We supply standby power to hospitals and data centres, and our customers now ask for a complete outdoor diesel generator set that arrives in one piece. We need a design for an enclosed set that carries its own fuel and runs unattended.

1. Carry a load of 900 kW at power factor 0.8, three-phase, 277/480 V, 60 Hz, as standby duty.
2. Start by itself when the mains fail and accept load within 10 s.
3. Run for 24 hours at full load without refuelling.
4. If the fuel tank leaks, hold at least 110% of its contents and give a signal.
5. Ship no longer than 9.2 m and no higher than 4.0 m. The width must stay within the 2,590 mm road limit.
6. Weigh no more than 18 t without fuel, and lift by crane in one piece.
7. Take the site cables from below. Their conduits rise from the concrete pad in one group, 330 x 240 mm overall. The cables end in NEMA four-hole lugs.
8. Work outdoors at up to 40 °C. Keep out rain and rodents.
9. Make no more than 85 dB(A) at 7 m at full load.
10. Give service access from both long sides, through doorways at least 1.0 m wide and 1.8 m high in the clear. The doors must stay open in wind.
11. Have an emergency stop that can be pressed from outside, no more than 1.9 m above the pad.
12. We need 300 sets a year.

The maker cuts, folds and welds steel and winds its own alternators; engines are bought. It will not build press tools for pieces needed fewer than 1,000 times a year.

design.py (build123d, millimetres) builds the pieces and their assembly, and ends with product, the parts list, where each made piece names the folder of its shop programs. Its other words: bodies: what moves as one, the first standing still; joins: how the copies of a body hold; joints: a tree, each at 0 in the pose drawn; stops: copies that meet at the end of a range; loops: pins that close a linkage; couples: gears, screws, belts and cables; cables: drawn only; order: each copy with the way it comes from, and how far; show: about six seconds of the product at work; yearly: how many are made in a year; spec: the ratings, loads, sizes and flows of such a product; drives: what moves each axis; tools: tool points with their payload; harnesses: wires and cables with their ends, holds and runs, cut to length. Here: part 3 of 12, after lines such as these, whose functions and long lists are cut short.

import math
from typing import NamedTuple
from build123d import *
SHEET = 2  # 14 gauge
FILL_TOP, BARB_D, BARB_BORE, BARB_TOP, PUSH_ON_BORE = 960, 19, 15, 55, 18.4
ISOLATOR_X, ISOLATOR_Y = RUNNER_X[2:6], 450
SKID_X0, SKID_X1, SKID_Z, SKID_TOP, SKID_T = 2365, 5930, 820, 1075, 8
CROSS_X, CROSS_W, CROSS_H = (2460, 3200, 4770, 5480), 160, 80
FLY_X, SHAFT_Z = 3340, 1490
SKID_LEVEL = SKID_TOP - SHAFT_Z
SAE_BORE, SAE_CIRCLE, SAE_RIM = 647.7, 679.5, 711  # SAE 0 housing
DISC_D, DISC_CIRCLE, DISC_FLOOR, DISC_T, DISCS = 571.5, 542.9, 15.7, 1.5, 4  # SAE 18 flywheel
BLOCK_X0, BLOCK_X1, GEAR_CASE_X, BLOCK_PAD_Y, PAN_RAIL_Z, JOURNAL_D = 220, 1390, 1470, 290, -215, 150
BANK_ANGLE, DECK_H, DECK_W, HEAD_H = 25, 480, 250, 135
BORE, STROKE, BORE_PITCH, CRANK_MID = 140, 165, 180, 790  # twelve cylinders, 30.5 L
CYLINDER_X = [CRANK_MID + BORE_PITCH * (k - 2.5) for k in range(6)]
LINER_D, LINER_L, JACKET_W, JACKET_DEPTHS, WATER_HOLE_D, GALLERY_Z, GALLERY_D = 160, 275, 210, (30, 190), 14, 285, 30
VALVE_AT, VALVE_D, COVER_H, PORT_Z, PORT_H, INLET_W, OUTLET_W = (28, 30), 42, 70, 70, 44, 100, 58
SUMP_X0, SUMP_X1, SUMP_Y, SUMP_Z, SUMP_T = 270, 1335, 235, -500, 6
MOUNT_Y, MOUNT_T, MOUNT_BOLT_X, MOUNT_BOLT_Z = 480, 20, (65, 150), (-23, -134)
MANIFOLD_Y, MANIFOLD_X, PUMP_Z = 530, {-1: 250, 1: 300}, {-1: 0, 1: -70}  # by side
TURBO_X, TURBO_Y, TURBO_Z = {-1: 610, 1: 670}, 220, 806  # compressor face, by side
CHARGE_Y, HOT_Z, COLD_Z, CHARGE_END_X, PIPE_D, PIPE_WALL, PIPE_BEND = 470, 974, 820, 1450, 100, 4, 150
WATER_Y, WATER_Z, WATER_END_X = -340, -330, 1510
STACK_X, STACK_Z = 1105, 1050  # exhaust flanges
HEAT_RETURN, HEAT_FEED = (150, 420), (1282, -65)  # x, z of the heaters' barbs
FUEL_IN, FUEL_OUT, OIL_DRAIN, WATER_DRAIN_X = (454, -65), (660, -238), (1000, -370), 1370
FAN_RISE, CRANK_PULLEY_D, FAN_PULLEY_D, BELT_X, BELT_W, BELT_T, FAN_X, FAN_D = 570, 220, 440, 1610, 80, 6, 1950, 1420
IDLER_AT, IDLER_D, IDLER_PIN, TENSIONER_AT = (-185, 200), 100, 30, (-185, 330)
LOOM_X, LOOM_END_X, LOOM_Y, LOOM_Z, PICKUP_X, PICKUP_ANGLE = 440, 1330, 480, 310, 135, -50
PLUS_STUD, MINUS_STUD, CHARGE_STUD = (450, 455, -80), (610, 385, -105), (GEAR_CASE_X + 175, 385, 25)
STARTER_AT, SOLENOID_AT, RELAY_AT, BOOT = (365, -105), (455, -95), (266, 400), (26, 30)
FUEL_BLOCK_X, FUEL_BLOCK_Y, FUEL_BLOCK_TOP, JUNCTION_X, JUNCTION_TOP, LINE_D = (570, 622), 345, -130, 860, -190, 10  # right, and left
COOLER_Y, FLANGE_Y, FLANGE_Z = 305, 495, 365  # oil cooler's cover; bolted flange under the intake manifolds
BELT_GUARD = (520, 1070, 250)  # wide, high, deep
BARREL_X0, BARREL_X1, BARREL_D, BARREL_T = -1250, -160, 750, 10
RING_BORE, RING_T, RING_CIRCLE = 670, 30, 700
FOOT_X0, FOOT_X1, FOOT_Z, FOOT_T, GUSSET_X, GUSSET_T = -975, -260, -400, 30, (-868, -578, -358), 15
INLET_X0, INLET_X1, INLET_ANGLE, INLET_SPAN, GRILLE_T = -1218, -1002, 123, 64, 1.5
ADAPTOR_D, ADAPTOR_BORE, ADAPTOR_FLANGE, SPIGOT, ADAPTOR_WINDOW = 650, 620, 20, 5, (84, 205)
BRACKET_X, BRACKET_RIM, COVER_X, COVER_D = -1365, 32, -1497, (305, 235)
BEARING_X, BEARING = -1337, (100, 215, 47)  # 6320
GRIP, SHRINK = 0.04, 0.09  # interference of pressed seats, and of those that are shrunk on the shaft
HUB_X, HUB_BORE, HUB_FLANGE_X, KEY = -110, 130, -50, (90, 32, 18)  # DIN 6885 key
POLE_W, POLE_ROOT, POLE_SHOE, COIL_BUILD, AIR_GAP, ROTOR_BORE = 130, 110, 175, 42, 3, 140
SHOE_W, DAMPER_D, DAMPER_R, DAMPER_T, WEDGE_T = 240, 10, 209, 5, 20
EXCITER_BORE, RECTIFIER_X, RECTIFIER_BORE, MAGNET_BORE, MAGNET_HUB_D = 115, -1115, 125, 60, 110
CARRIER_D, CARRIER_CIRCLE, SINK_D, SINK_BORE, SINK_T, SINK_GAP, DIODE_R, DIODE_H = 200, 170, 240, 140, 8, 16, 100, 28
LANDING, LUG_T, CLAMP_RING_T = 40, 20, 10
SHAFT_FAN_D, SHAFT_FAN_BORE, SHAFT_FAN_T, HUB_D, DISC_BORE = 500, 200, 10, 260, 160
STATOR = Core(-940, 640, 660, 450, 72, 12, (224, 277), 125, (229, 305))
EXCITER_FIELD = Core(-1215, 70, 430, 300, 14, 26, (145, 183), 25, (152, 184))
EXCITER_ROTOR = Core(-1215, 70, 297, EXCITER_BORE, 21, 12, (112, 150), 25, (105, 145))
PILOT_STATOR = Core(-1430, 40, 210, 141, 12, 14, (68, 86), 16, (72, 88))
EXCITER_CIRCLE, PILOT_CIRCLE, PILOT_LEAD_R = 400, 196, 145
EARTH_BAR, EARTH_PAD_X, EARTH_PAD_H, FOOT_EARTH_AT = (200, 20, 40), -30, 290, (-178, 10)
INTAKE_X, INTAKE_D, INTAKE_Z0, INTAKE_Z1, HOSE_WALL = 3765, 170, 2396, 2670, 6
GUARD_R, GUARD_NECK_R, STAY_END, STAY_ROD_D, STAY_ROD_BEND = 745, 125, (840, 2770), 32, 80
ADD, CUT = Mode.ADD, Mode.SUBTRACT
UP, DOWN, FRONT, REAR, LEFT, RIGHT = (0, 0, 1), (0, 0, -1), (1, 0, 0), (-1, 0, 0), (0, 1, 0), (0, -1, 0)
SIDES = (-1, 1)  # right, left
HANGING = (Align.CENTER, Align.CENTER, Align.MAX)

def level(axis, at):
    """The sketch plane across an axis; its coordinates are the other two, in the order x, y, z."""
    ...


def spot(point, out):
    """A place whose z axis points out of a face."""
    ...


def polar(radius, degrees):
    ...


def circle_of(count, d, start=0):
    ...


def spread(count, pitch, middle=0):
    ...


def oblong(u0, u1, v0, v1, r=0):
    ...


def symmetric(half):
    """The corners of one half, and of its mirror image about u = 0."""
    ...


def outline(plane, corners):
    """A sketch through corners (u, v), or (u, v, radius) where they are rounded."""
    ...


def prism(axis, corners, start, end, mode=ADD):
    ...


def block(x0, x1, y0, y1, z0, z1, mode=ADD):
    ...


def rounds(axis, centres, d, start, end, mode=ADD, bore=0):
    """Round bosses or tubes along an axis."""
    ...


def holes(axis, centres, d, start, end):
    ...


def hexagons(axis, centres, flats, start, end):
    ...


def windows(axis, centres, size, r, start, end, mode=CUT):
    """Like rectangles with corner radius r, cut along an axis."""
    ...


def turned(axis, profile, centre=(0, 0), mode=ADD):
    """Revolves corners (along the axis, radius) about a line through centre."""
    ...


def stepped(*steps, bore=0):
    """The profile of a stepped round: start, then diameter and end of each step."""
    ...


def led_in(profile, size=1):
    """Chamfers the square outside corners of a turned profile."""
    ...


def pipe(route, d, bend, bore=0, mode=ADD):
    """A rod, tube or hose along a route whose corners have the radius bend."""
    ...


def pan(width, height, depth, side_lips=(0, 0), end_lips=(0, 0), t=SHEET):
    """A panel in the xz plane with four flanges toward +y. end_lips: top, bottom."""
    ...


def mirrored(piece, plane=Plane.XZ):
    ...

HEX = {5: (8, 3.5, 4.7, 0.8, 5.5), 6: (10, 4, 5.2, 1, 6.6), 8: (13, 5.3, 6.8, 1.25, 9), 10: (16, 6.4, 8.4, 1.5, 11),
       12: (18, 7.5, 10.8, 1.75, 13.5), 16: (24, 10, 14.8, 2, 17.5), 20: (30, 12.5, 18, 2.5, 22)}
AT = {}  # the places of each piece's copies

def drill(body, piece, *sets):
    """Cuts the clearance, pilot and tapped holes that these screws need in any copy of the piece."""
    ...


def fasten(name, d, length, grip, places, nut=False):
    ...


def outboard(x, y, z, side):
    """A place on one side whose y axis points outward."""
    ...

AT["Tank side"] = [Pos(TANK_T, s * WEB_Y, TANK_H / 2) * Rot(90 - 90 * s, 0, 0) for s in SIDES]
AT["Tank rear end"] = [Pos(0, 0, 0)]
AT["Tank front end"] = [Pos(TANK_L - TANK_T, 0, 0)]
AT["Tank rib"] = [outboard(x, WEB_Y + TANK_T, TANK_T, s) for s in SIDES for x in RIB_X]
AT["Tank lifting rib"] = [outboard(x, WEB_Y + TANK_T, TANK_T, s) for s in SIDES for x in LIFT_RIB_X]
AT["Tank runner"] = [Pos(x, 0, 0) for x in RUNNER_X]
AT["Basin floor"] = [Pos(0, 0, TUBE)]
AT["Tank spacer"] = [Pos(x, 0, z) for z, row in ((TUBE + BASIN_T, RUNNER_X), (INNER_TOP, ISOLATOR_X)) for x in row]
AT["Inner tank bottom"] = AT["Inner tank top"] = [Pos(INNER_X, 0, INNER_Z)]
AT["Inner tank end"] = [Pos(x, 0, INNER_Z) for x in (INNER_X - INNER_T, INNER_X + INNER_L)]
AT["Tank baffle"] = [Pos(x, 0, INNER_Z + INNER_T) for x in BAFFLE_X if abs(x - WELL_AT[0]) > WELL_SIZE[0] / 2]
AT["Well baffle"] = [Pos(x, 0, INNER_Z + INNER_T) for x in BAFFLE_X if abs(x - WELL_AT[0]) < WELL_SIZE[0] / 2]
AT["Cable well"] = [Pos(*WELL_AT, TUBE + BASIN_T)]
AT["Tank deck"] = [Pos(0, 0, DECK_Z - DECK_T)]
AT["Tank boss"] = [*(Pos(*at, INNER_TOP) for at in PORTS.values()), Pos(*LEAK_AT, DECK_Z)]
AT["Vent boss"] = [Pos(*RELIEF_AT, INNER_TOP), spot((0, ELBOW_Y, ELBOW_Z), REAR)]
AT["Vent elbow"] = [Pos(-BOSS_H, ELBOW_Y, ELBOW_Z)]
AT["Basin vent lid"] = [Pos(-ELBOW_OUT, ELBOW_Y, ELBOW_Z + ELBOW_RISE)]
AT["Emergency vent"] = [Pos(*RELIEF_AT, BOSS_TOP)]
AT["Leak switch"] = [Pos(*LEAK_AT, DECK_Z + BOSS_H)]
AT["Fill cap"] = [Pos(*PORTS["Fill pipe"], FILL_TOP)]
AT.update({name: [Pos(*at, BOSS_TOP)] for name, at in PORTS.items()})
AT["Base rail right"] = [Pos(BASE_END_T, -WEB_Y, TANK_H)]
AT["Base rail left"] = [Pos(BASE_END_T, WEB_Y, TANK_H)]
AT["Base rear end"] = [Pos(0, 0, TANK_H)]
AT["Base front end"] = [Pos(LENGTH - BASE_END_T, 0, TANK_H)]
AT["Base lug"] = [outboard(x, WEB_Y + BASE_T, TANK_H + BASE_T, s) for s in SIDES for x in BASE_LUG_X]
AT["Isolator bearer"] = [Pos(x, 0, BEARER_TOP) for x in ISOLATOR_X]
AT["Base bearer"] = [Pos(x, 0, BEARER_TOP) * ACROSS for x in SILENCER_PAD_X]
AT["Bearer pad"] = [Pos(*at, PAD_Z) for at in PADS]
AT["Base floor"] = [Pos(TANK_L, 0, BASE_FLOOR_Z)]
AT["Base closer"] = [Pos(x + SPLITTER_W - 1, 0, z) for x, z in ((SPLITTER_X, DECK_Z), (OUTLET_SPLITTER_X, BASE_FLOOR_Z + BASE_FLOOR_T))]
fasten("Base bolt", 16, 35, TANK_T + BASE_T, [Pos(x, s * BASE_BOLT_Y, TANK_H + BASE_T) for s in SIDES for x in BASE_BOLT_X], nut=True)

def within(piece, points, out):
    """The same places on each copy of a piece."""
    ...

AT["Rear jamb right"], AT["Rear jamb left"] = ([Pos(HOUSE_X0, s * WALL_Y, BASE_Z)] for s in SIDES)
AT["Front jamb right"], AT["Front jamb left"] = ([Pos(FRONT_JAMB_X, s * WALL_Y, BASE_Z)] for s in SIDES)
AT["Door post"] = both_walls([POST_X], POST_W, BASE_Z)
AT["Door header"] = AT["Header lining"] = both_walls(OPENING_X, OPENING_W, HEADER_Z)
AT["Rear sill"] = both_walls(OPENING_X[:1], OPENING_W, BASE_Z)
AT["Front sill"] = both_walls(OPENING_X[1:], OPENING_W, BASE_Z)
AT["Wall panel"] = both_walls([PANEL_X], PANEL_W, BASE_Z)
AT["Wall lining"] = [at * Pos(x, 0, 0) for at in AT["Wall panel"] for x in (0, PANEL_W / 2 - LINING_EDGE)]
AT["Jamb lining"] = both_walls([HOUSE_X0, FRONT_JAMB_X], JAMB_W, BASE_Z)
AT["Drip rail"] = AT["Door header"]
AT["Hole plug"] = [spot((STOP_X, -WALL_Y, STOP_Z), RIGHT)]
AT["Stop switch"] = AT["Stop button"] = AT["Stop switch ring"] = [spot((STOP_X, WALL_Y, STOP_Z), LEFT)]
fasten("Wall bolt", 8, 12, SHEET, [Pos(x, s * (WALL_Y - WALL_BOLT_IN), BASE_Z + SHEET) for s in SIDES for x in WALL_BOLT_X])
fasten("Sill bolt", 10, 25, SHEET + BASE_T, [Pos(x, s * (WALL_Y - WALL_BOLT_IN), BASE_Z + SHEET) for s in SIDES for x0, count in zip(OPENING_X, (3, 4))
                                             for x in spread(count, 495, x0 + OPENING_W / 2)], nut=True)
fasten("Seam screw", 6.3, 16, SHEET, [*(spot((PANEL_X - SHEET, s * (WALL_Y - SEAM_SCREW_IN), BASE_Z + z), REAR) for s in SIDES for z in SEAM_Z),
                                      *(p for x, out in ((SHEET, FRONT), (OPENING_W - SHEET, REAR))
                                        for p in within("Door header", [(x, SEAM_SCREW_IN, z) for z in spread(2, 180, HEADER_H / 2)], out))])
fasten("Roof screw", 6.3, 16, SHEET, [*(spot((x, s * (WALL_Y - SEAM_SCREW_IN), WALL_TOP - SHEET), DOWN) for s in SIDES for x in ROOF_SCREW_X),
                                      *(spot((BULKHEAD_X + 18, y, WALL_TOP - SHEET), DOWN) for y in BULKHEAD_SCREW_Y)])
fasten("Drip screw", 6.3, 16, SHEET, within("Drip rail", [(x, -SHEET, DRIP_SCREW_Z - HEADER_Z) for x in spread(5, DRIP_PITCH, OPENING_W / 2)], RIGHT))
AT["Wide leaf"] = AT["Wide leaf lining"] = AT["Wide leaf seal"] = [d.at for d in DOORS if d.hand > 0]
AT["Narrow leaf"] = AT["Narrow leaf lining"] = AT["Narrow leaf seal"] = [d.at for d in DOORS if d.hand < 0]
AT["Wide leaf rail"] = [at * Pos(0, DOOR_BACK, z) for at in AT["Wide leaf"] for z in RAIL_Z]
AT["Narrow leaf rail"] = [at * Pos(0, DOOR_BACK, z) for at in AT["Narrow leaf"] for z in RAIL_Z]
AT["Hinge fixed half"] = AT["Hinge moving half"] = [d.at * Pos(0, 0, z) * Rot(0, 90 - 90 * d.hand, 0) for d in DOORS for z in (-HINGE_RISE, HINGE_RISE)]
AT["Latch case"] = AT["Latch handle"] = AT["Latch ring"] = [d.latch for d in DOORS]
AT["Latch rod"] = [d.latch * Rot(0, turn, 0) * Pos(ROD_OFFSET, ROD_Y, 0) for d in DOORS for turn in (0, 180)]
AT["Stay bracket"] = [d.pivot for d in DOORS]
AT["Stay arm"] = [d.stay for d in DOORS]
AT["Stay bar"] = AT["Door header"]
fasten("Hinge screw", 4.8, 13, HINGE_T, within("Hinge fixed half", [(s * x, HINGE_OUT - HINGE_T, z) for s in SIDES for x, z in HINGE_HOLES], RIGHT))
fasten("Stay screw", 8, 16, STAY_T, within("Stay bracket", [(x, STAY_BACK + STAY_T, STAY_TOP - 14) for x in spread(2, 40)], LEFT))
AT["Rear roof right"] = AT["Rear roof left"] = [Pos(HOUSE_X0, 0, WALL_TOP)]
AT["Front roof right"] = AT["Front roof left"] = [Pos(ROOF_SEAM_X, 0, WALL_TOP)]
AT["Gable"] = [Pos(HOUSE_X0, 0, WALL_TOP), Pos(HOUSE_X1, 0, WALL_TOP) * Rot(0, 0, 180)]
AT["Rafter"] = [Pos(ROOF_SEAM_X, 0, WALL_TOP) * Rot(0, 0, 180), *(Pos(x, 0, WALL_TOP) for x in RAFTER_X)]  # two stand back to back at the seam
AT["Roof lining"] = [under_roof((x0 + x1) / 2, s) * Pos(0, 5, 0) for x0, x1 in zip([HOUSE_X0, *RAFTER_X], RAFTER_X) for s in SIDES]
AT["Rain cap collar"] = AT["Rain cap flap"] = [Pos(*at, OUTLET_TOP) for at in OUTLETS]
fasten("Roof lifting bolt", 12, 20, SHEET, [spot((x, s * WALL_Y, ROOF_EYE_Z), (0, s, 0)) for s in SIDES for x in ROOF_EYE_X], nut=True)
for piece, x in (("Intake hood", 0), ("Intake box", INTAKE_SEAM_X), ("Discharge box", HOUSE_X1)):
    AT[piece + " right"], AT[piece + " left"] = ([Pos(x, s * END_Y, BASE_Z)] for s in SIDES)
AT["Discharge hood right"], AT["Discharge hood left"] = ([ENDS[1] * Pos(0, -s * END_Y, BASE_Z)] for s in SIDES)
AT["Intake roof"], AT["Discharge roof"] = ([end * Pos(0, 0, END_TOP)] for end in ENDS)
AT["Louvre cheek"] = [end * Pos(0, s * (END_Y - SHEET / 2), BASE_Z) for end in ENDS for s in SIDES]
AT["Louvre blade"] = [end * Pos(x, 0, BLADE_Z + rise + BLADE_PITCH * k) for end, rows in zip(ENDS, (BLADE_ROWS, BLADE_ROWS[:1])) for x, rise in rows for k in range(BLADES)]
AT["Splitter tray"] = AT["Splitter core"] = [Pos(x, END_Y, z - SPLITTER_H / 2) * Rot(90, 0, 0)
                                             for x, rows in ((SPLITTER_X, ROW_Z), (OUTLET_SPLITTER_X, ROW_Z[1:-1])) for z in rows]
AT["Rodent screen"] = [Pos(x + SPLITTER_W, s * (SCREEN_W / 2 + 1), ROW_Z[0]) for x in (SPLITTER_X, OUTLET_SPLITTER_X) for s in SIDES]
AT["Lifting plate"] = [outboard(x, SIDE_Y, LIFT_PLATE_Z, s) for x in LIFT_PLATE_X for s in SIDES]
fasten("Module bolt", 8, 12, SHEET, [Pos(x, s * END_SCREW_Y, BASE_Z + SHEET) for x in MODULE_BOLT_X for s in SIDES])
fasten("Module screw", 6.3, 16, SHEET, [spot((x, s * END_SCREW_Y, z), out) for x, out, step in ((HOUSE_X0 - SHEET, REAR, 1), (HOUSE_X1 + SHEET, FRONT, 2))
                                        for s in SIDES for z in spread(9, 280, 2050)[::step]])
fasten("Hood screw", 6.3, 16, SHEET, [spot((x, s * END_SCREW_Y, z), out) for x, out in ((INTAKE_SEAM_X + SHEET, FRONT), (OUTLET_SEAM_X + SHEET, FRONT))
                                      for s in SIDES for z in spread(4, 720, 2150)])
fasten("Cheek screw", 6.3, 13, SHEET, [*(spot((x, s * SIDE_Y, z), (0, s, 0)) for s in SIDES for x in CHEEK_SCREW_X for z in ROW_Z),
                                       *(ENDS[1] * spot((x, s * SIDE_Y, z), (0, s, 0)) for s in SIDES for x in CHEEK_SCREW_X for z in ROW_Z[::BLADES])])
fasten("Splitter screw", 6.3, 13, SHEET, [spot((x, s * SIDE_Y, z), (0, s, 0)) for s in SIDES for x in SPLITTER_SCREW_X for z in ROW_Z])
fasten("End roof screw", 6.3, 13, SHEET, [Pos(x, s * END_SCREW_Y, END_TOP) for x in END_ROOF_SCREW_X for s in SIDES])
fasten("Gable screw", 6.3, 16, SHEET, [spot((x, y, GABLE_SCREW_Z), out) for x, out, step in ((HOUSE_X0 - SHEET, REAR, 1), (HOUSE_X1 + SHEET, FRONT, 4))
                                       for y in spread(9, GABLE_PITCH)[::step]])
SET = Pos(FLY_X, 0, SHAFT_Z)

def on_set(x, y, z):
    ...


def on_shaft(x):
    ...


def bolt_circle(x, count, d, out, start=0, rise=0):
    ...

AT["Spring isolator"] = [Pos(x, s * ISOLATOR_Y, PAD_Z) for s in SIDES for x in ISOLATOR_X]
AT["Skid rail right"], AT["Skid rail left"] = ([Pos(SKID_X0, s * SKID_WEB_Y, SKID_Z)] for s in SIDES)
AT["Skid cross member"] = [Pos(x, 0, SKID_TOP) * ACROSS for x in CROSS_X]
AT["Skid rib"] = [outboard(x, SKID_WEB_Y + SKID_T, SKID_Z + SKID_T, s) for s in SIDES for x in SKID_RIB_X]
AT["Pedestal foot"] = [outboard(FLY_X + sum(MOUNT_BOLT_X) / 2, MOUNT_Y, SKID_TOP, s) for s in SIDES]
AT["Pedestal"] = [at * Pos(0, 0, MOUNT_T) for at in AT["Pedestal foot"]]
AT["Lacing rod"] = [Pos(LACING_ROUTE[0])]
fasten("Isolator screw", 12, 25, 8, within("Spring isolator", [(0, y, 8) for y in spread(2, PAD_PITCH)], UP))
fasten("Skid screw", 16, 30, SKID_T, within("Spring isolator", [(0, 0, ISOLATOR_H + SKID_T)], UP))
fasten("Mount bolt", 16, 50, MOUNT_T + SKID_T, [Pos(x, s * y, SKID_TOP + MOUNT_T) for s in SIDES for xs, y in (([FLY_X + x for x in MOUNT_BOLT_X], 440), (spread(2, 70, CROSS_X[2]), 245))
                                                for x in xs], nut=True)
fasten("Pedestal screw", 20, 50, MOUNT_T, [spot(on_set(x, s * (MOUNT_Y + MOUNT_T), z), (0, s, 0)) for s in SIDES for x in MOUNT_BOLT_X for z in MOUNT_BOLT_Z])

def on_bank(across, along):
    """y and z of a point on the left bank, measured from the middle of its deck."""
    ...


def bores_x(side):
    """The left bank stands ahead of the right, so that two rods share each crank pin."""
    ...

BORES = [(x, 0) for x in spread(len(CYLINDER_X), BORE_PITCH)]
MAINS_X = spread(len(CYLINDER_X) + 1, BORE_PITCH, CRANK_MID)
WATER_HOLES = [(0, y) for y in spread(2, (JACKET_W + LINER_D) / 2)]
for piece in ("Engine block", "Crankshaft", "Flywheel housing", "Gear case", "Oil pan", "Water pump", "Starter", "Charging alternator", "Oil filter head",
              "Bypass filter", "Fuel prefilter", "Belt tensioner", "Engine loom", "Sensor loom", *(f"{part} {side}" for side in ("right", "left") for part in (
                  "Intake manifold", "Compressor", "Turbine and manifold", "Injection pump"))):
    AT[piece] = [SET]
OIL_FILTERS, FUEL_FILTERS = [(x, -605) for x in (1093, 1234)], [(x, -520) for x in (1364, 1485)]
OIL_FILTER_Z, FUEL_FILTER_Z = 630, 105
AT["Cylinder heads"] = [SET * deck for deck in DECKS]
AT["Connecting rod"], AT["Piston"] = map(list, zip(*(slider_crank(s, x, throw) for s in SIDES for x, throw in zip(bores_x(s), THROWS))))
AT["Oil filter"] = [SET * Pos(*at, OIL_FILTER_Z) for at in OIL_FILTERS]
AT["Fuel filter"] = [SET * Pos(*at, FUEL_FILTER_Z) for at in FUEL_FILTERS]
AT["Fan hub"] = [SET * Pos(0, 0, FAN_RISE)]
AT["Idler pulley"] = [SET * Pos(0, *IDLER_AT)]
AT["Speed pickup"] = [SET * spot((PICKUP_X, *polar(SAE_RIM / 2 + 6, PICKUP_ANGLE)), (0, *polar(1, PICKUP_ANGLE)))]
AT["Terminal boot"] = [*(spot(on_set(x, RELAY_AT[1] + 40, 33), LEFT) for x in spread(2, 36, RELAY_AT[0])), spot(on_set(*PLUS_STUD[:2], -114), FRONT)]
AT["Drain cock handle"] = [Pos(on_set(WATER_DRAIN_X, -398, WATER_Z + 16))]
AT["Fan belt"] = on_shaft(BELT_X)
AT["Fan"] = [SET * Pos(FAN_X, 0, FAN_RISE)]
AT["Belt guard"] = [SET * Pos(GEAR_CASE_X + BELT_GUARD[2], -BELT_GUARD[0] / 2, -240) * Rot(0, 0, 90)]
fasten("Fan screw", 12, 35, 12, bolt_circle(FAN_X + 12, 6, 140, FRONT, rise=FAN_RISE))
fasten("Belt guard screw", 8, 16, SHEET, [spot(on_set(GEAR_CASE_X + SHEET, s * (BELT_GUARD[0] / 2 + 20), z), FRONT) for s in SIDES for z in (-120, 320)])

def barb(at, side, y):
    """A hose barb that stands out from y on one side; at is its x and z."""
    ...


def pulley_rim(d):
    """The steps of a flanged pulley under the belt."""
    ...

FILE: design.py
def make_flywheel_housing():
    with BuildPart() as housing:
        rounds("x", [(0, 0)], SAE_RIM, 0, BLOCK_X0)
        prism("y", oblong(25, BLOCK_X0, -190, 60, 10), -MOUNT_Y, MOUNT_Y)
        prism("y", oblong(52, 190, 50, 170, 10), -MOUNT_Y, MOUNT_Y)
        with Locations(SET.inverse() * AT["Speed pickup"][0]):
            Cylinder(20, 12, align=HANGING)
            Cylinder(8, 45, align=HANGING, mode=CUT)
        turned("x", stepped(0, SAE_BORE, BLOCK_X0 - 20, JOURNAL_D, BLOCK_X0), mode=CUT)
        for s in SIDES:
            holes("y", [(x, 35) for x in MOUNT_BOLT_X], 18, s * (MOUNT_Y - 30), s * MOUNT_Y)
        drill(housing, "Flywheel housing", "Housing screw", "Pedestal screw", "Stand screw")
    return housing.part


def fuel_filter_head():
    prism("y", [(1335, 115), (1515, 115), (1515, 145), (1440, 145), (1430, 200, 10), (1365, 200, 10), (1355, 145), (1335, 145)], -545, -470)
    rounds("z", FUEL_FILTERS, 84, FUEL_FILTER_Z, 130)
    hexagons("y", [(1380, 175), (1415, 175)], 16, -553, -545)


def make_gear_case():
    """With the front foot, the fan's spindle, the thermostat housing and the fuel filters' head."""
    rim = [(200, SKID_LEVEL + MOUNT_T), (200, PAN_RAIL_Z), (420, -205, 30), (470, -60, 30), (470, 170, 30), (350, 375, 30), (120, 470), (70, 480), (70, 680), (115, 700), (115, 1035, 40)]
    with BuildPart() as case:
        prism("x", symmetric(rim), BLOCK_X1, GEAR_CASE_X)
        block(BLOCK_X1 + 20, GEAR_CASE_X, -120, 120, 880, 1040, CUT)
        prism("x", oblong(-105, 105, 720, 1030, 35), BLOCK_X1 - 70, BLOCK_X1)
        rounds("x", [(0, HOT_Z)], PIPE_D, BLOCK_X1, CHARGE_END_X)
        holes("x", [(0, HOT_Z)], PIPE_D - 10, BLOCK_X1, CHARGE_END_X)
        windows("z", [(CROSS_X[2] - FLY_X, 0)], (120, 550), 10, SKID_LEVEL, SKID_LEVEL + MOUNT_T, ADD)
        rounds("x", [(0, FAN_RISE)], 69.9, GEAR_CASE_X, BELT_X + 190)
        hexagons("x", [(s * y, z) for s in SIDES for y, z in ((445, 160), (395, 255), (345, 340))], 16, BLOCK_X1 - 8, BLOCK_X1)
        prism("x", [(290, -100, 14), (455, -100, 14), (420, -200, 14), (290, -205, 14)], BLOCK_X1 - 10, BLOCK_X1)  # covers a spare drive
        hexagons("x", [(308, -118), (428, -118), (405, -184), (308, -187)], 16, BLOCK_X1 - 18, BLOCK_X1)
        for x in (1425, 1455):  # breather pipes
            pipe([(x, 440, 175), (x, 495, 120), (x, 495, -120), (x, 420, -175)], 22, 40)
        fuel_filter_head()
        holes("x", [(0, 0)], JOURNAL_D, BLOCK_X1, GEAR_CASE_X)
        drill(case, "Gear case", "Mount bolt", "Belt guard screw")
    return case.part


def sump_body(inset):
    with BuildPart() as body:
        prism("z", oblong(SUMP_X0 + inset, SUMP_X1 - inset, inset - SUMP_Y, SUMP_Y - inset, 60 - inset), SUMP_Z + inset, PAN_RAIL_Z)
        fillet(body.edges().group_by(Axis.Z)[0], 35 - inset)
    return body.part


def make_oil_pan():
    flange = PAN_RAIL_Z - 12
    with BuildPart() as sump:
        add(sump_body(0))
        prism("z", oblong(235, 1345, -272, 272, 30), flange, PAN_RAIL_Z)
        hexagons("z", [(x, s * (SUMP_Y + 21)) for s in SIDES for x in spread(10, 110, CRANK_MID)], 16, flange - 8, flange)
        hexagons("y", [OIL_DRAIN], 32, -SUMP_Y - 15, -SUMP_Y)
        barb(OIL_DRAIN, -1, SUMP_Y + 15)
        add(sump_body(SUMP_T), mode=CUT)
        windows("y", [(x, SUMP_Z + 130) for x in MAINS_X[1::2]], (SUMP_T, 160), 0, 1 - SUMP_Y, SUMP_Y - 1, ADD)  # baffles
        holes("y", [OIL_DRAIN], BARB_BORE, -SUMP_Y - 15, 0)
    return sump.part


def cylinder_head():  # valve gear
    """With its rocker cover; the inlet port opens toward +y."""
    (u, v), top = VALVE_AT, HEAD_H + COVER_H
    valves = [(a * u, b * v) for a in SIDES for b in SIDES]
    with BuildPart() as head:
        windows("z", [(0, 0)], (155, 200), 25, HEAD_H, top, ADD)
        fillet(head.edges().group_by(Axis.Z)[-1], 18)
        windows("z", [(0, 0)], (143, 188), 19, HEAD_H, top - 10)
        windows("z", [(0, 0)], (BORE_PITCH - 8, DECK_W), 12, 0, HEAD_H, ADD)
        hexagons("z", [(x, y) for x in spread(2, 120) for y in spread(2, DECK_W - 26)], 16, HEAD_H, HEAD_H + 8)
        for s, mouth in ((1, INLET_W), (-1, OUTLET_W)):
            prism("z", symmetric([(INLET_W / 2, s * 8), (INLET_W / 2, s * 2 * v), (mouth / 2, s * DECK_W / 2)]), PORT_Z - PORT_H / 2, PORT_Z + PORT_H / 2, CUT)
        holes("z", valves, VALVE_D, 0, PORT_Z)
        holes("z", WATER_HOLES, WATER_HOLE_D, 0, 35)
        holes("z", [(62, 70)], 12, 0, HEAD_H)  # oil return
        for at in valves:
            turned("z", [(0, 0), (0, VALVE_D / 2), (4, VALVE_D / 2), *stepped(16, 10, HEAD_H, 34, HEAD_H + 32, 10, HEAD_H + 40)[1:]], at)  # valve and spring
        windows("z", [(0, y) for y in spread(2, 2 * v)], (2 * u + 16, 14), 0, HEAD_H + 40, HEAD_H + 50, ADD)  # crossheads
        rounds("z", [(0, 0)], 24, HEAD_H, HEAD_H + 45)  # injector
    return head.part


def make_cylinder_heads():
    """The six heads of a bank, on the rail that collects their water."""
    head, rail = cylinder_head(), [(WATER_HOLES[0][1], 26)]
    with BuildPart() as bank:
        with Locations(*BORES):
            add(head)
        rounds("x", rail, 36, BORES[0][0], BORES[-1][0])
        holes("x", rail, 26, BORES[0][0] - 20, BORES[-1][0] + 20)
    return bank.part


SADDLES_X, SADDLE_LEVEL = (1047, 1351), HOT_Z - 60
STAY_EAR = (1340, 560, 840)


def intake_manifold(side):
    face, x0, x1 = MANIFOLD_Y - 10, MANIFOLD_X[side], BLOCK_X1 - 10
    with BuildPart() as manifold:
        prism("x", [on_bank(DECK_W / 2, 20), (400, 388), (465, 388), (465, FLANGE_Z), (FLANGE_Y, FLANGE_Z), (FLANGE_Y, 405), (face, 405, 8), (face, 660, 20),
                    (410, 660, 10), (410, 540), on_bank(DECK_W / 2, 120)], x0, x1)
        prism("y", [(726, 650), (726, 690), (810, 815, 160), (970, 874, 160), (1082, 874), (1082, 650)], 415, face + 3)  # inlet hump
        windows("y", [(x, 530) for x in spread(10, 112, 815)], (10, 225), 0, face - 15, MANIFOLD_Y, ADD)
        for start, end, z0, z1 in ((x0 + 3, x1 - 3, 518, 552), (x0 + 3, x1 - 3, 413, 425), (730, 1020, 655, 667)):
            block(start, end, face - 15, MANIFOLD_Y, z0, z1)
        windows("y", [(815, 480)], (130, 125), 0, face - 15, MANIFOLD_Y, ADD)
        for x, top in ((785, 760), (845, 810), (905, 835), (965, 855)):
            block(x - 5, x + 5, face - 15, MANIFOLD_Y, 630, top)
        windows("z", [(x, 480) for x in (330, 470, 610, 1160, 1260)], (26, 60), 6, 650, 684, ADD)
        hexagons("y", [(x, FLANGE_Z + 20) for x in spread(10, 112, 830)], 16, FLANGE_Y, FLANGE_Y + 10)
        prism("y", [(1018, 780), (1083, 780), (1075, 830), (1098, SADDLE_LEVEL), (1018, SADDLE_LEVEL)], face, MANIFOLD_Y + 8)  # carries the pipe saddle
        hexagons("y", [(SADDLES_X[0], z) for z in (797, 871)], 16, MANIFOLD_Y, MANIFOLD_Y + 16)
        prism("x", [(CHARGE_Y, 792), (632, 792), (632, 750), (622, 750), (622, 782), (CHARGE_Y, 782)], 1165, 1363)  # carries the radiator's stay
        hexagons("y", [(x, 768) for x in spread(2, 140, 1250)], 16, 632, 640)
        rounds("x", [(CHARGE_Y, COLD_Z)], PIPE_D, 1070, CHARGE_END_X)
        windows("z", [(x, CHARGE_Y) for x in SADDLES_X], (24, 120), 0, 650, SADDLE_LEVEL - 8, ADD)
        windows("z", [(x, CHARGE_Y) for x in SADDLES_X], (80, 130), 4, SADDLE_LEVEL - 8, SADDLE_LEVEL, ADD)
        windows("x", [(STAY_EAR[1] - 5, STAY_EAR[2] - 15)], (80, 84), 12, STAY_EAR[0], STAY_EAR[0] + 12, ADD)
        holes("x", [(CHARGE_Y, COLD_Z)], PIPE_D - 10, 1000, CHARGE_END_X)
        prism("y", [(738, 640), (738, 687), (820, 808, 148), (972, 862, 148), (1070, 862), (1070, 640)], 428, face - 18, CUT)  # inlet, plenum and runners
        prism("x", oblong(420, face - 12, 415, 648, 8), x0 + 10, x1 - 10, CUT)
        for x in bores_x(side):
            prism("x", [on_bank(DECK_W / 2 - 1, PORT_Z - PORT_H / 2), (430, 425), (430, 520), on_bank(DECK_W / 2 - 1, PORT_Z + PORT_H / 2)], x - INLET_W / 2, x + INLET_W / 2, CUT)
        drill(manifold, "Intake manifold left", "Stay rod screw")
    return manifold.part


def make_intake_manifold_left():
    return intake_manifold(1)


def make_intake_manifold_right():
    return mirrored(intake_manifold(-1))


def turbo_wheel(back, way):
    """A bladed wheel that stands out from the housing's wall at x = back."""
    turned("x", [(back, 0), (back, 56), (back + way * 6, 56), (back + way * 30, 18), (back + way * 70, 12), (back + way * 70, 0)], (TURBO_Y, TURBO_Z))
    with BuildSketch(level("x", back)) as blades:
        with Locations((TURBO_Y, TURBO_Z)), PolarLocations(31, 9):
            Rectangle(44, 3)
    extrude(blades.sketch, way * 60)


def compressor(x):
    """With its delivery pipe."""
    axis, delivery = (TURBO_Y, TURBO_Z), [(x + 50, TURBO_Y, TURBO_Z + 60), (x + 50, CHARGE_Y, HOT_Z), (CHARGE_END_X, CHARGE_Y, HOT_Z)]
    with BuildPart() as housing:
        turned("x", [(x - 50, 0), (x - 50, INTAKE_D / 2), (x - 8, INTAKE_D / 2), (x - 8, 131, 30), (x + 108, 131, 30), (x + 108, 55), (x + 140, 55), (x + 140, 0)], axis)
        pipe(delivery, PIPE_D, 110)
        for at in SADDLES_X:
            prism("x", [(CHARGE_Y - 60, SADDLE_LEVEL), (CHARGE_Y + 60, SADDLE_LEVEL), (CHARGE_Y + 60, HOT_Z + 60, 58), (CHARGE_Y - 60, HOT_Z + 60, 58)], at - 7, at + 7)
        pipe(delivery, PIPE_D - 10, 110, mode=CUT)
        turned("x", [(x - 50, 0), (x - 50, INTAKE_D / 2 - 8), (x + 2, 62), (x + 2, 119, 20), (x + 98, 119, 20), (x + 98, 0)], axis, CUT)  # volute
        turbo_wheel(x + 98, -1)
    return housing.part


def make_compressor_left():
    return compressor(TURBO_X[1])


def make_compressor_right():
    return mirrored(compressor(TURBO_X[-1]))


def turbine_and_manifold(side):
    x, axis, log = TURBO_X[side] + 140, (TURBO_Y, TURBO_Z), [on_bank(-DECK_W / 2 - 70, PORT_Z)]
    start, end = bores_x(side)[0] - 45, bores_x(side)[-1] + 45
    stubs = [Pos(at, 0, 0) * Rot(-BANK_ANGLE, 0, 0) * Pos(0, -DECK_W / 2 - 30, DECK_H + PORT_Z) for at in bores_x(side)]
    outlet = [(x + 90, TURBO_Y, TURBO_Z), (STACK_X, TURBO_Y, TURBO_Z), (STACK_X, TURBO_Y, STACK_Z)]
    with BuildPart() as housing:
        rounds("x", log, 80, start, end)
        with Locations(*stubs):
            Box(OUTLET_W + 12, 60, PORT_H + 12)
        prism("x", [(30, 600), (85, 600), (170, 690), (220, 760), (130, 820), (60, 690)], x + 10, x + 95)  # riser
        turned("x", [(x, 0), (x, 115, 30), (x + 105, 115, 30), (x + 105, 0)], axis)
        pipe(outlet, 140, 120)
        rounds("z", [(STACK_X, TURBO_Y)], 240, STACK_Z - 20, STACK_Z)
        holes("x", log, 66, start + 7, end - 7)  # passages
        with Locations(*stubs):
            Box(OUTLET_W, 62, PORT_H, mode=CUT)
        prism("x", [(40, 595), (70, 595), (162, 696), (205, 757), (135, 805), (69, 687)], x + 20, x + 85, CUT)
        turned("x", [(x + 12, 0), (x + 12, 103, 20), (x + 93, 103, 20), (x + 93, 0)], axis, CUT)
        pipe(outlet, 128, 120, mode=CUT)
        turbo_wheel(x + 12, 1)
        drill(housing, "Turbine and manifold left", "Bellows screw")
    return housing.part


def make_turbine_and_manifold_left():
    return turbine_and_manifold(1)


def make_turbine_and_manifold_right():
    return mirrored(turbine_and_manifold(-1))


def injection_pump(z, *hoses):
    """With its governor, drive, six lines, and the hoses from its two banjos; z is its underside."""
    valves = [(x, 425) for x in spread(6, 36.5, 928)]
    with BuildPart() as pump:
        prism("x", [(350, z, 25), (480, z, 25), (480, z + 110), (462, z + 125), (462, z + 187, 8), (385, z + 187, 8), (350, z + 110)], 815, 1050)
        block(810, 1055, 380, 468, z + 172, z + 180)
        block(840, 1020, BLOCK_PAD_Y, 400, z - 20, z + 60)
        prism("y", [(815, z + 10), (815, z + 175), (690, z + 175, 15), (690, z + 90, 15), (750, z + 10, 15)], 345, 480)
        prism("x", oblong(338, 488, z + 2, z + 183, 12), 770, 786)
        windows("y", [(730, z + 135)], (56, 50), 6, 480, 487, ADD)
        turned("x", stepped(650, 40, 660, 66, 700), (430, z + 135))  # actuator
        turned("x", stepped(1050, 124, 1075, 104, 1305, 120, BLOCK_X1), (405, z + 55))
        block(1075, 1305, 370, 445, z + 90, z + 118)
        hexagons("y", [(1190, z + 98)], 18, 440, 455)
        hexagons("y", [*((x, z + rise) for x in spread(4, 56, 932) for rise in (45, 90)), (730, z + 135), (748, z + 60)], 16, 470, 490)
        hexagons("y", [(x, z + 148) for x, _ in valves[1:-1]], 19, 460, 474)
        rounds("z", valves, 28, z + 187, z + 235)
        hexagons("z", valves, 18, z + 235, z + 274)
        for (x, y), to, run in zip(valves, CYLINDER_X, (300, 315, 330, 345, 330, 315)):
            pipe([(x, y, z + 270), (x, y, run), (x, 345, run), (to, 345, run), (to, 345, 392)], 7, 14)
        for (x, _), (y, *route) in zip(valves[::5], hoses):
            rounds("y", [(x, z + 148)], 26, 460, y + 12)
            pipe([(x, y, z + 148), *route], 14, 30)
    return pump.part


def make_injection_pump_left():
    return injection_pump(PUMP_Z[1], *([y, (x - 50, y, 20), (x - 50, y, -95), (x, 320, -150), (x, 320, JUNCTION_TOP)] for x, y in zip(spread(2, 40, JUNCTION_X), (500, 505))))


def make_injection_pump_right():
    x = FUEL_BLOCK_X[1]
    return mirrored(injection_pump(PUMP_Z[-1], [517, (905, 517, 112), (910, 517, -10), (720, 332, -208), (x, 332, -208)],
                                   [500, (990, 500, 105), (860, 500, 25), (690, 332, -182), (x, 332, -182)]))


def make_water_pump():
    with BuildPart() as pump:
        turned("x", [(1170, 0), (1170, 45, 15), (1200, 45), (1200, 76, 20), (BLOCK_X1, 76), (BLOCK_X1, 0)], (-362, -105))
        pipe([(1268, WATER_Y, -120), (1268, WATER_Y, WATER_Z), (WATER_END_X, WATER_Y, WATER_Z)], PIPE_D, 85)
        windows("z", [(1268, WATER_Y - 5)], (130, 120), 12, -215, -195, ADD)
        for at, y in ((HEAT_FEED, 440), ((WATER_DRAIN_X, WATER_Z), 405)):
            hexagons("y", [at], 32, -y, 30 - y)
            barb(at, -1, y)
        holes("x", [(WATER_Y, WATER_Z)], PIPE_D - 10, 1400, WATER_END_X)
    return pump.part


def terminal_stud(at, d, room):
    """A stud toward the front, with its nut over the room that the cable lugs take."""
    rounds("x", [at[1:]], d, at[0], at[0] + 2.2 * d)
    hexagons("x", [at[1:]], HEX[d][0], at[0] + room, at[0] + room + HEX[d][2])


def make_starter():
    with BuildPart() as starter:
        turned("x", stepped(BLOCK_X0, 150, BLOCK_X0 + 20, 128, 560, 118, 610), STARTER_AT)
        turned("x", [(235, 0), (235, 44, 12), (325, 44), (325, 41), (430, 41), (430, 34), (450, 34), (450, 0)], SOLENOID_AT)
        for at, room in ((PLUS_STUD, 10), (MINUS_STUD, 8)):
            terminal_stud(at, 12, room)
        hexagons("x", [(STARTER_AT[0], z) for z in spread(2, 132, STARTER_AT[1])], 13, BLOCK_X0 + 20, BLOCK_X0 + 30)
        block(BLOCK_X0, BLOCK_X0 + 14, 375, 415, -60, 60)
        turned("z", [(10, 0), (10, 38), (105, 38, 22), (105, 0)], RELAY_AT)
        windows("y", [(RELAY_AT[0], 33)], (68, 32), 6, RELAY_AT[1], RELAY_AT[1] + 40, ADD)
    return starter.part


def make_terminal_boot():
    d, high = BOOT
    with BuildPart() as boot:
        turned("z", led_in(stepped(0, d, high - 8, d - 8, high), 1.5))
    return boot.part


def make_drain_cock_handle():
    with BuildPart() as handle:
        prism("y", symmetric([(7, 0), (7, 8), (32, 14, 4), (32, 28, 4), (0, 20)]), -4, 4)
    return handle.part


def make_charging_alternator():
    with BuildPart() as alternator:
        turned("x", stepped(GEAR_CASE_X, 110, GEAR_CASE_X + 25, 145, GEAR_CASE_X + 150, 110, GEAR_CASE_X + 175), (385, 55))
        terminal_stud(CHARGE_STUD, 8, 2)
    return alternator.part


def make_oil_filter_head():
    with BuildPart() as head:
        prism("z", oblong(967, 1340, -665, -MANIFOLD_Y, 14), 645, 690)
        prism("z", oblong(950, 1335, -620, -MANIFOLD_Y, 14), 690, 766)
        rounds("z", OIL_FILTERS, 112, OIL_FILTER_Z, 650)
        rounds("z", [(932, -590)], 50, 640, 760)
        windows("y", [(x, 700) for x, _ in OIL_FILTERS], (54, 80), 26, -655, -610, ADD)  # bypass valves
        hexagons("y", [(x, 715) for x, _ in OIL_FILTERS], 30, -667, -655)
        hexagons("y", [*((x, 715) for x in (1025, 1163, 1305)), (1025, 750)], 18, -630, -620)
        windows("z", [(942, -590)], (120, 70), 12, 600, 645, ADD)
        windows("y", [(557, 225)], (140, 70), 10, -325, -BLOCK_PAD_Y, ADD)
        for x0, x1, z in ((917, 520, 510), (968, 595, 458)):
            pipe([(x0, -590, 620), (x0, -590, z), (x1, -560, z - 55), (x1, -560, 290), (x1, -310, 225)], 44, 45)
    return head.part


def make_oil_filter():
    with BuildPart() as can:
        turned("z", [(-285, 0), (-285, 59, 14), (-12, 59), (-12, 61), (0, 61), (0, 0)])
    return can.part

def make_bypass_filter():
    """With its return hose and its bleed line."""
    bleed = (FUEL_BLOCK_X[0] + 14, -328)
    with BuildPart() as can:
        prism("y", [(365, 570, 10), (600, 570), (600, 595), (658, 595, 25), (658, 660), (365, 660)], -645, -MANIFOLD_Y)
        prism("y", [(331, 690), (331, 660), (672, 660), (672, 670), (341, 670), (341, 690)], -655, -MANIFOLD_Y)
        turned("z", [(235, 0), (235, 14), (268, 14), (268, 55, 10), (545, 55), (545, 50), (585, 50), (585, 0)], (423, -588))
        hexagons("y", [(428, 597), (632, 628)], 22, -665, -645)
        hexagons("z", [(630, -612)], 24, 540, 600)
        pipe([(630, -612, 560), (630, -612, 470), (650, -612, 350), (530, -604, 225), (528, -420, 130), (528, -COOLER_Y, 130)], 20, 80)
        pipe([(428, -655, 597), (492, -655, 520), (488, -610, 200), (503, -400, 100), (*bleed, -50), (*bleed, FUEL_BLOCK_TOP)], LINE_D, 50)
    return can.part


def make_fuel_filter():
    with BuildPart() as can:
        turned("z", [(-132, 0), (-132, 46, 12), (0, 46), (0, 0)])
    return can.part


def make_fuel_prefilter():
    with BuildPart() as can:
        windows("y", [FUEL_IN], (110, 46), 8, -400, -BLOCK_PAD_Y, ADD)
        turned("z", [(-226, 0), (-226, 41, 10), (-80, 41), (-80, 0)], (FUEL_IN[0], -350))
        barb(FUEL_IN, -1, 400)
    return can.part


def make_fan_hub():
    with BuildPart() as hub:
        turned("x", stepped(GEAR_CASE_X + 0.2, 150, *pulley_rim(FAN_PULLEY_D), 130, FAN_X - 35, 180, FAN_X, 60, FAN_X + 10))
        holes("x", [(0, 0)], 70, GEAR_CASE_X, BELT_X + 191)
        drill(hub, "Fan hub", "Fan screw")
    return hub.part


def make_belt_tensioner():  # sprung arm on the belt's slack side
    (y, z), face = IDLER_AT, BELT_X - 8.2
    with BuildPart() as tensioner:
        rounds("x", [TENSIONER_AT], 90, GEAR_CASE_X, face - 6)
        prism("x", oblong(y - 28, y + 28, z - 28, TENSIONER_AT[1] + 28, 26), face - 22, face)
        turned("x", stepped(face, IDLER_PIN - 0.1, BELT_X + BELT_W + 8.2, 44, BELT_X + BELT_W + 14), IDLER_AT)
    return tensioner.part


def make_idler_pulley():
    with BuildPart() as pulley:
        turned("x", stepped(*pulley_rim(IDLER_D), bore=IDLER_PIN))
    return pulley.part


def make_fan_belt():
    wheels = [(Vector(0, 0), CRANK_PULLEY_D / 2), (Vector(0, FAN_RISE), FAN_PULLEY_D / 2), (Vector(IDLER_AT), IDLER_D / 2)]
    outward = [(b - a).normalized().rotate(Axis.Z, -math.degrees(math.acos((ra - rb) / (b - a).length))) for (a, ra), (b, rb) in zip(wheels, wheels[1:] + wheels[:1])]
    with BuildPart() as belt:
        with BuildSketch(Plane.YZ):
            for grow, mode in ((BELT_T, ADD), (0, CUT)):
                with BuildLine():
                    for k, (centre, r) in enumerate(wheels):
                        (last, last_r), on, off = wheels[k - 1], outward[k - 1], outward[k]
                        run = Line(last + on * (last_r + grow), centre + on * (r + grow))
                        TangentArc(run @ 1, centre + off * (r + grow), tangent=run % 1)
                make_face(mode=mode)
        extrude(amount=BELT_W)
    return belt.part


def loom_clips(places, y):
    for x in places:
        block(x - 8, x + 8, y - 2, y + 2, LOOM_Z, FLANGE_Z)
        rounds("x", [(y, LOOM_Z)], 30, x - 8, x + 8)


def make_engine_loom():
    """Joins the oil and coolant sensors, the radiator's level switch and both governors to the round socket at its rear end."""
    actuator = (430, PUMP_Z[1] + 135)
    with BuildPart() as loom:
        turned("x", stepped(LOOM_X, 44, LOOM_X + 45, 24, LOOM_END_X), (LOOM_Y, LOOM_Z))
        block(LOOM_X + 45, LOOM_X + 49, LOOM_Y - 26, LOOM_Y + 26, LOOM_Z - 28, FLANGE_Z)
        loom_clips((800, 1100), LOOM_Y)
        with Locations(*[Pos(x, LOOM_Y, LOOM_Z - 30) * Rot(0, 45, 0) for x in spread(3, 64, 700)]):  # fuse holder and plugs
            Box(60, 20, 26)
        windows("y", [(1000, LOOM_Z - 18)], (48, 36), 5, LOOM_Y - 10, LOOM_Y + 16, ADD)
        block(1205, 1260, LOOM_Y + 8, LOOM_Y + 13, 190, FLANGE_Z)
        turned("y", stepped(LOOM_Y - 30, 24, LOOM_Y + 13, 34, LOOM_Y + 26), (1232, 218))  # sensor
        pipe([(600, LOOM_Y, LOOM_Z), (610, 465, 200), (575, *actuator), (650, *actuator)], LINE_D, 25)
        rounds("x", [(LOOM_Y, LOOM_Z)], 28.5, LOOM_X, LOOM_X + 12, CUT, bore=23)  # M23 socket
    return loom.part


def make_sensor_loom():
    with BuildPart() as loom:
        pipe([(x, -LOOM_Y, z) for x, z in ((300, LOOM_Z), (1180, LOOM_Z), (1290, 225), (BLOCK_X1 - 5, 225))], 22, 90)
        turned("x", stepped(270, 36, 330), (-LOOM_Y, LOOM_Z))  # service plug
        loom_clips((400, 710, 910), -LOOM_Y)
    return loom.part


def make_speed_pickup():  # counts the ring gear's teeth
    with BuildPart() as pickup:
        turned("z", stepped(-42.5, 16, 35))
        hexagons("z", [(0, 0)], 24, 0, 8)
    return pickup.part


def make_fan():
    tip = FAN_D / 2
    with BuildPart() as fan:
        turned("x", [(0, 30.1), (0, 230), (100, 230), (100, 215), (12, 215), (12, 30.1)])
        for k in range(8):
            blade = Plane(Rot(45 * k, 0, 0) * Pos(50, 0, 0) * Rot(0, 0, 25) * Plane.YZ.location)
            extrude(outline(blade, symmetric([(70, 205), (125, tip - 10, 30), (0, tip)])), 4, both=True)
        drill(fan, "Fan", "Fan screw")
    return fan.part


def make_belt_guard():
    """Unscrewed, it slides forward over the fan guard's neck and bares the tensioner."""
    with BuildPart() as guard:
        pan(*BELT_GUARD, side_lips=(36, 36))
        holes("y", [(BELT_GUARD[0] / 2, FAN_RISE + 240)], 2 * GUARD_NECK_R + 24, 0, SHEET)
        drill(guard, "Belt guard", "Belt guard screw")
    return guard.part


# ================================================================ alternator

BARREL_R, DISC_X = BARREL_D / 2, DISC_FLOOR - DISCS * DISC_T
INLET_MID = (INLET_X0 + INLET_X1) / 2
LANDING_L, LANDING_TOP = STATOR.length + 40, math.sqrt((BARREL_R - BARREL_T) ** 2 - (LANDING / 2) ** 2)
ROTOR_MID, CARRIER_X, SINK_FACE = STATOR.x + STATOR.length / 2, EXCITER_ROTOR.x + EXCITER_ROTOR.length, RECTIFIER_X + SINK_T
DAMPERS = [polar(DAMPER_R, 90 * k + a) for k in range(4) for a in spread(2, 24)]
DIODE_ANGLES = [*spread(3, 40, 90), *spread(3, 40, 270)]
KEY_X, KEY_FLOOR, KEYWAY_TOP = HUB_X + 58, HUB_BORE / 2 - 11, HUB_BORE / 2 + 7.4
AT["Barrel"] = on_shaft(BARREL_X0)
AT["Barrel ring"] = [*on_shaft(BARREL_X0), *on_shaft(BARREL_X1 - RING_T)]
AT["Landing bar"] = [SET * Rot(60 * k + 30, 0, 0) * Pos(STATOR.x - 20, 0, 0) for k in range(6)]
AT["Foot gusset"] = [SET * outboard(x, 0, 0, s) for s in SIDES for x in GUSSET_X]
AT["Alternator foot"] = AT["Foot packer"] = [SET * outboard((FOOT_X0 + FOOT_X1) / 2, ISOLATOR_Y, FOOT_Z, s) for s in SIDES]
AT["Barrel lug"] = [SET * Pos(-590, 0, 0) * Rot(-45 * s, 0, 0) for s in SIDES]
AT["Stator core"] = AT["Stator winding"] = AT["Rotor core"] = on_shaft(STATOR.x)
AT["Field coil"] = [SET * Pos(ROTOR_MID, 0, 0) * Rot(90 * k, 0, 0) * Pos(0, 0, POLE_ROOT) for k in range(4)]
AT["Shaft"] = AT["Adaptor"] = AT["Coupling hub"] = [SET]
AT["Hub key"] = [SET * Pos(KEY_X, 0, KEY_FLOOR)]
AT["Shaft fan"] = on_shaft(HUB_FLANGE_X)
AT["Drive disc"] = [at for k in range(DISCS) for at in on_shaft(DISC_X + k * DISC_T)]
AT["Disc clamp ring"] = on_shaft(DISC_FLOOR)
AT["End bracket"] = on_shaft(BARREL_X0)
AT["Bearing inner ring"] = AT["Bearing outer ring"] = [spot(on_set(BEARING_X, 0, 0), FRONT)]
AT["Exciter field core"] = AT["Exciter field winding"] = AT["Exciter rotor core"] = AT["Exciter rotor winding"] = on_shaft(EXCITER_FIELD.x)
AT["Coil wedge"] = [SET * Pos(ROTOR_MID, 0, 0) * Rot(90 * k, 0, 0) for k in range(4)]
AT["Damper bar"] = [SET * Pos(ROTOR_MID, *at) for at in DAMPERS]
AT["Damper plate"] = [*on_shaft(STATOR.x - DAMPER_T), *on_shaft(STATOR.x + STATOR.length)]
AT["Bearing nut"] = [spot(on_set(BEARING_X, 0, 0), REAR)]
AT["Rectifier carrier"] = on_shaft(CARRIER_X)
AT["Diode heat sink"] = [SET * Pos(RECTIFIER_X, 0, 0) * Rot(turn, 0, 0) for turn in (0, 180)]
AT["Forward diode"], AT["Reverse diode"] = ([spot(on_set(SINK_FACE, *polar(DIODE_R, a)), FRONT) for a in DIODE_ANGLES[k:k + 3]] for k in (0, 3))
AT["Varistor"] = on_shaft(SINK_FACE)
VARISTOR_TABS, FIELD_TERMINALS = ([polar(CARRIER_CIRCLE / 2, a) for a in spread(2, 40, middle)] for middle in (0, 180))
AT["Pilot stator core"] = AT["Pilot stator winding"] = AT["Magnet hub"] = AT["Ring magnet"] = on_shaft(PILOT_STATOR.x)
AT["Pilot cover"] = on_shaft(BRACKET_X)
AT["Inlet grille"] = [SET * Pos(INLET_MID, 0, 0) * Rot(-s * INLET_ANGLE, 0, 0) for s in SIDES]
AT["Outlet grille"] = [SET * Pos(BARREL_X1 / 2, 0, 0) * Rot(turn, 0, 0) for turn in (0, 180)]
fasten("Foot bolt", 20, 80, FOOT_Z + FOOT_T - SKID_LEVEL + SKID_T, within("Alternator foot", [(x, 0, FOOT_T) for x in spread(2, 640)], UP), nut=True)
fasten("Housing screw", 12, 45, ADAPTOR_FLANGE, bolt_circle(-ADAPTOR_FLANGE, 16, SAE_CIRCLE, REAR, 11.25))
fasten("Flywheel screw", 16, 30, DISCS * DISC_T, bolt_circle(DISC_X, 6, DISC_CIRCLE, REAR))
fasten("Hub screw", 20, 50, DISCS * DISC_T + CLAMP_RING_T, bolt_circle(DISC_FLOOR + CLAMP_RING_T, 8, 200, FRONT, 22.5))
fasten("Adaptor screw", 12, 45, ADAPTOR_FLANGE, bolt_circle(BARREL_X1 + ADAPTOR_FLANGE, 8, RING_CIRCLE, FRONT, 22.5))
fasten("Bracket screw", 12, 60, BRACKET_RIM, bolt_circle(BARREL_X0 - BRACKET_RIM, 8, RING_CIRCLE, REAR, 22.5))
fasten("Shaft fan screw", 10, 25, SHAFT_FAN_T, bolt_circle(HUB_FLANGE_X - SHAFT_FAN_T, 4, 232, REAR))
fasten("Exciter screw", 8, 90, EXCITER_FIELD.length, bolt_circle(EXCITER_FIELD.x + EXCITER_FIELD.length, 4, EXCITER_CIRCLE, FRONT, 45))
fasten("Carrier screw", 8, 90, EXCITER_ROTOR.length, bolt_circle(EXCITER_ROTOR.x, 2, CARRIER_CIRCLE, REAR, 90))
fasten("Varistor screw", 6, 25, SINK_T + 1, [spot(on_set(SINK_FACE + 1, *at), FRONT) for at in VARISTOR_TABS])
fasten("Field screw", 6, 25, SINK_T, [spot(on_set(SINK_FACE, *at), FRONT) for at in FIELD_TERMINALS])
fasten("Pilot screw", 6, 55, PILOT_STATOR.length, bolt_circle(PILOT_STATOR.x, 4, PILOT_CIRCLE, REAR, 45))
fasten("Pilot cover screw", 6, 12, GRILLE_T, bolt_circle(BRACKET_X - GRILLE_T, 4, COVER_D[0] + 22, REAR, 45))
fasten("Grille screw", 6, 10, GRILLE_T, [*(at * Rot(a, 0, 0) * Pos(x, 0, BARREL_R + GRILLE_T) for at in AT["Inlet grille"] for a in spread(2, INLET_SPAN + 7) for x in spread(2, 180)),
                                         *(at * Rot(a, 0, 0) * Pos(0, 0, ADAPTOR_D / 2 + GRILLE_T) for at in AT["Outlet grille"] for a in (-60, 60))])


def sectors(angles, span, x0, x1, mode=CUT):
    """Wedges from the shaft outward, about angles from the top."""
    for a in angles:
        prism("x", [(0, 0), *(polar(BARREL_D, 90 + a + b) for b in spread(3, span / 2))], x0, x1, mode)


def make_barrel():
    with BuildPart() as barrel:
        rounds("x", [(0, 0)], BARREL_D, 0, BARREL_X1 - BARREL_X0, bore=BARREL_D - 2 * BARREL_T)
        sectors((-INLET_ANGLE, INLET_ANGLE), INLET_SPAN, INLET_X0 - BARREL_X0, INLET_X1 - BARREL_X0)
        sectors([0], 50, 60, 310)  # for the leads
        drill(barrel, "Barrel", "Grille screw")
    return barrel.part


def make_barrel_ring():
    with BuildPart() as ring:
        rounds("x", [(0, 0)], BARREL_D - 2 * BARREL_T, 0, RING_T, bore=RING_BORE)
        holes("x", circle_of(8, RING_CIRCLE, 22.5), 12, 0, RING_T)  # M12
    return ring.part


def make_landing_bar():  # bored in the welded barrel
    with BuildPart() as bar:
        block(0, LANDING_L, -LANDING / 2, LANDING / 2, LANDING_TOP - LANDING, LANDING_TOP)
        holes("x", [(0, 0)], STATOR.outside - GRIP, 0, LANDING_L)
    return bar.part


def make_foot_gusset():
    with BuildPart() as plate:
        prism("x", [(200, FOOT_Z + FOOT_T), (480, FOOT_Z + FOOT_T), (480, -340), (390, -60), (200, -60)], -GUSSET_T / 2, GUSSET_T / 2)
        holes("x", [(0, 0)], BARREL_D, -GUSSET_T, GUSSET_T)
    return plate.part


def make_alternator_foot():
    half = (FOOT_X1 - FOOT_X0) / 2
    with BuildPart() as foot:
        prism("z", oblong(-half, half, -250, 45, 5), 0, FOOT_T)
        holes("z", [FOOT_EARTH_AT], 10, 0, FOOT_T)  # M10, for the earth leads
        drill(foot, "Alternator foot", "Foot bolt")
    return foot.part


def make_foot_packer():
    with BuildPart() as packer:
        windows("z", [(0, 0)], (FOOT_X1 - FOOT_X0, 90), 5, SKID_LEVEL - FOOT_Z, 0, ADD)
        drill(packer, "Foot packer", "Foot bolt")
    return packer.part


def make_barrel_lug():
    with BuildPart() as lug:
        prism("x", symmetric([(65, BARREL_R - 20), (40, BARREL_R + 90, 35)]), -LUG_T / 2, LUG_T / 2)
        holes("x", [(0, 0)], BARREL_D, -LUG_T, LUG_T)
        holes("x", [(0, BARREL_R + 45)], 40, -LUG_T, LUG_T)
    return lug.part
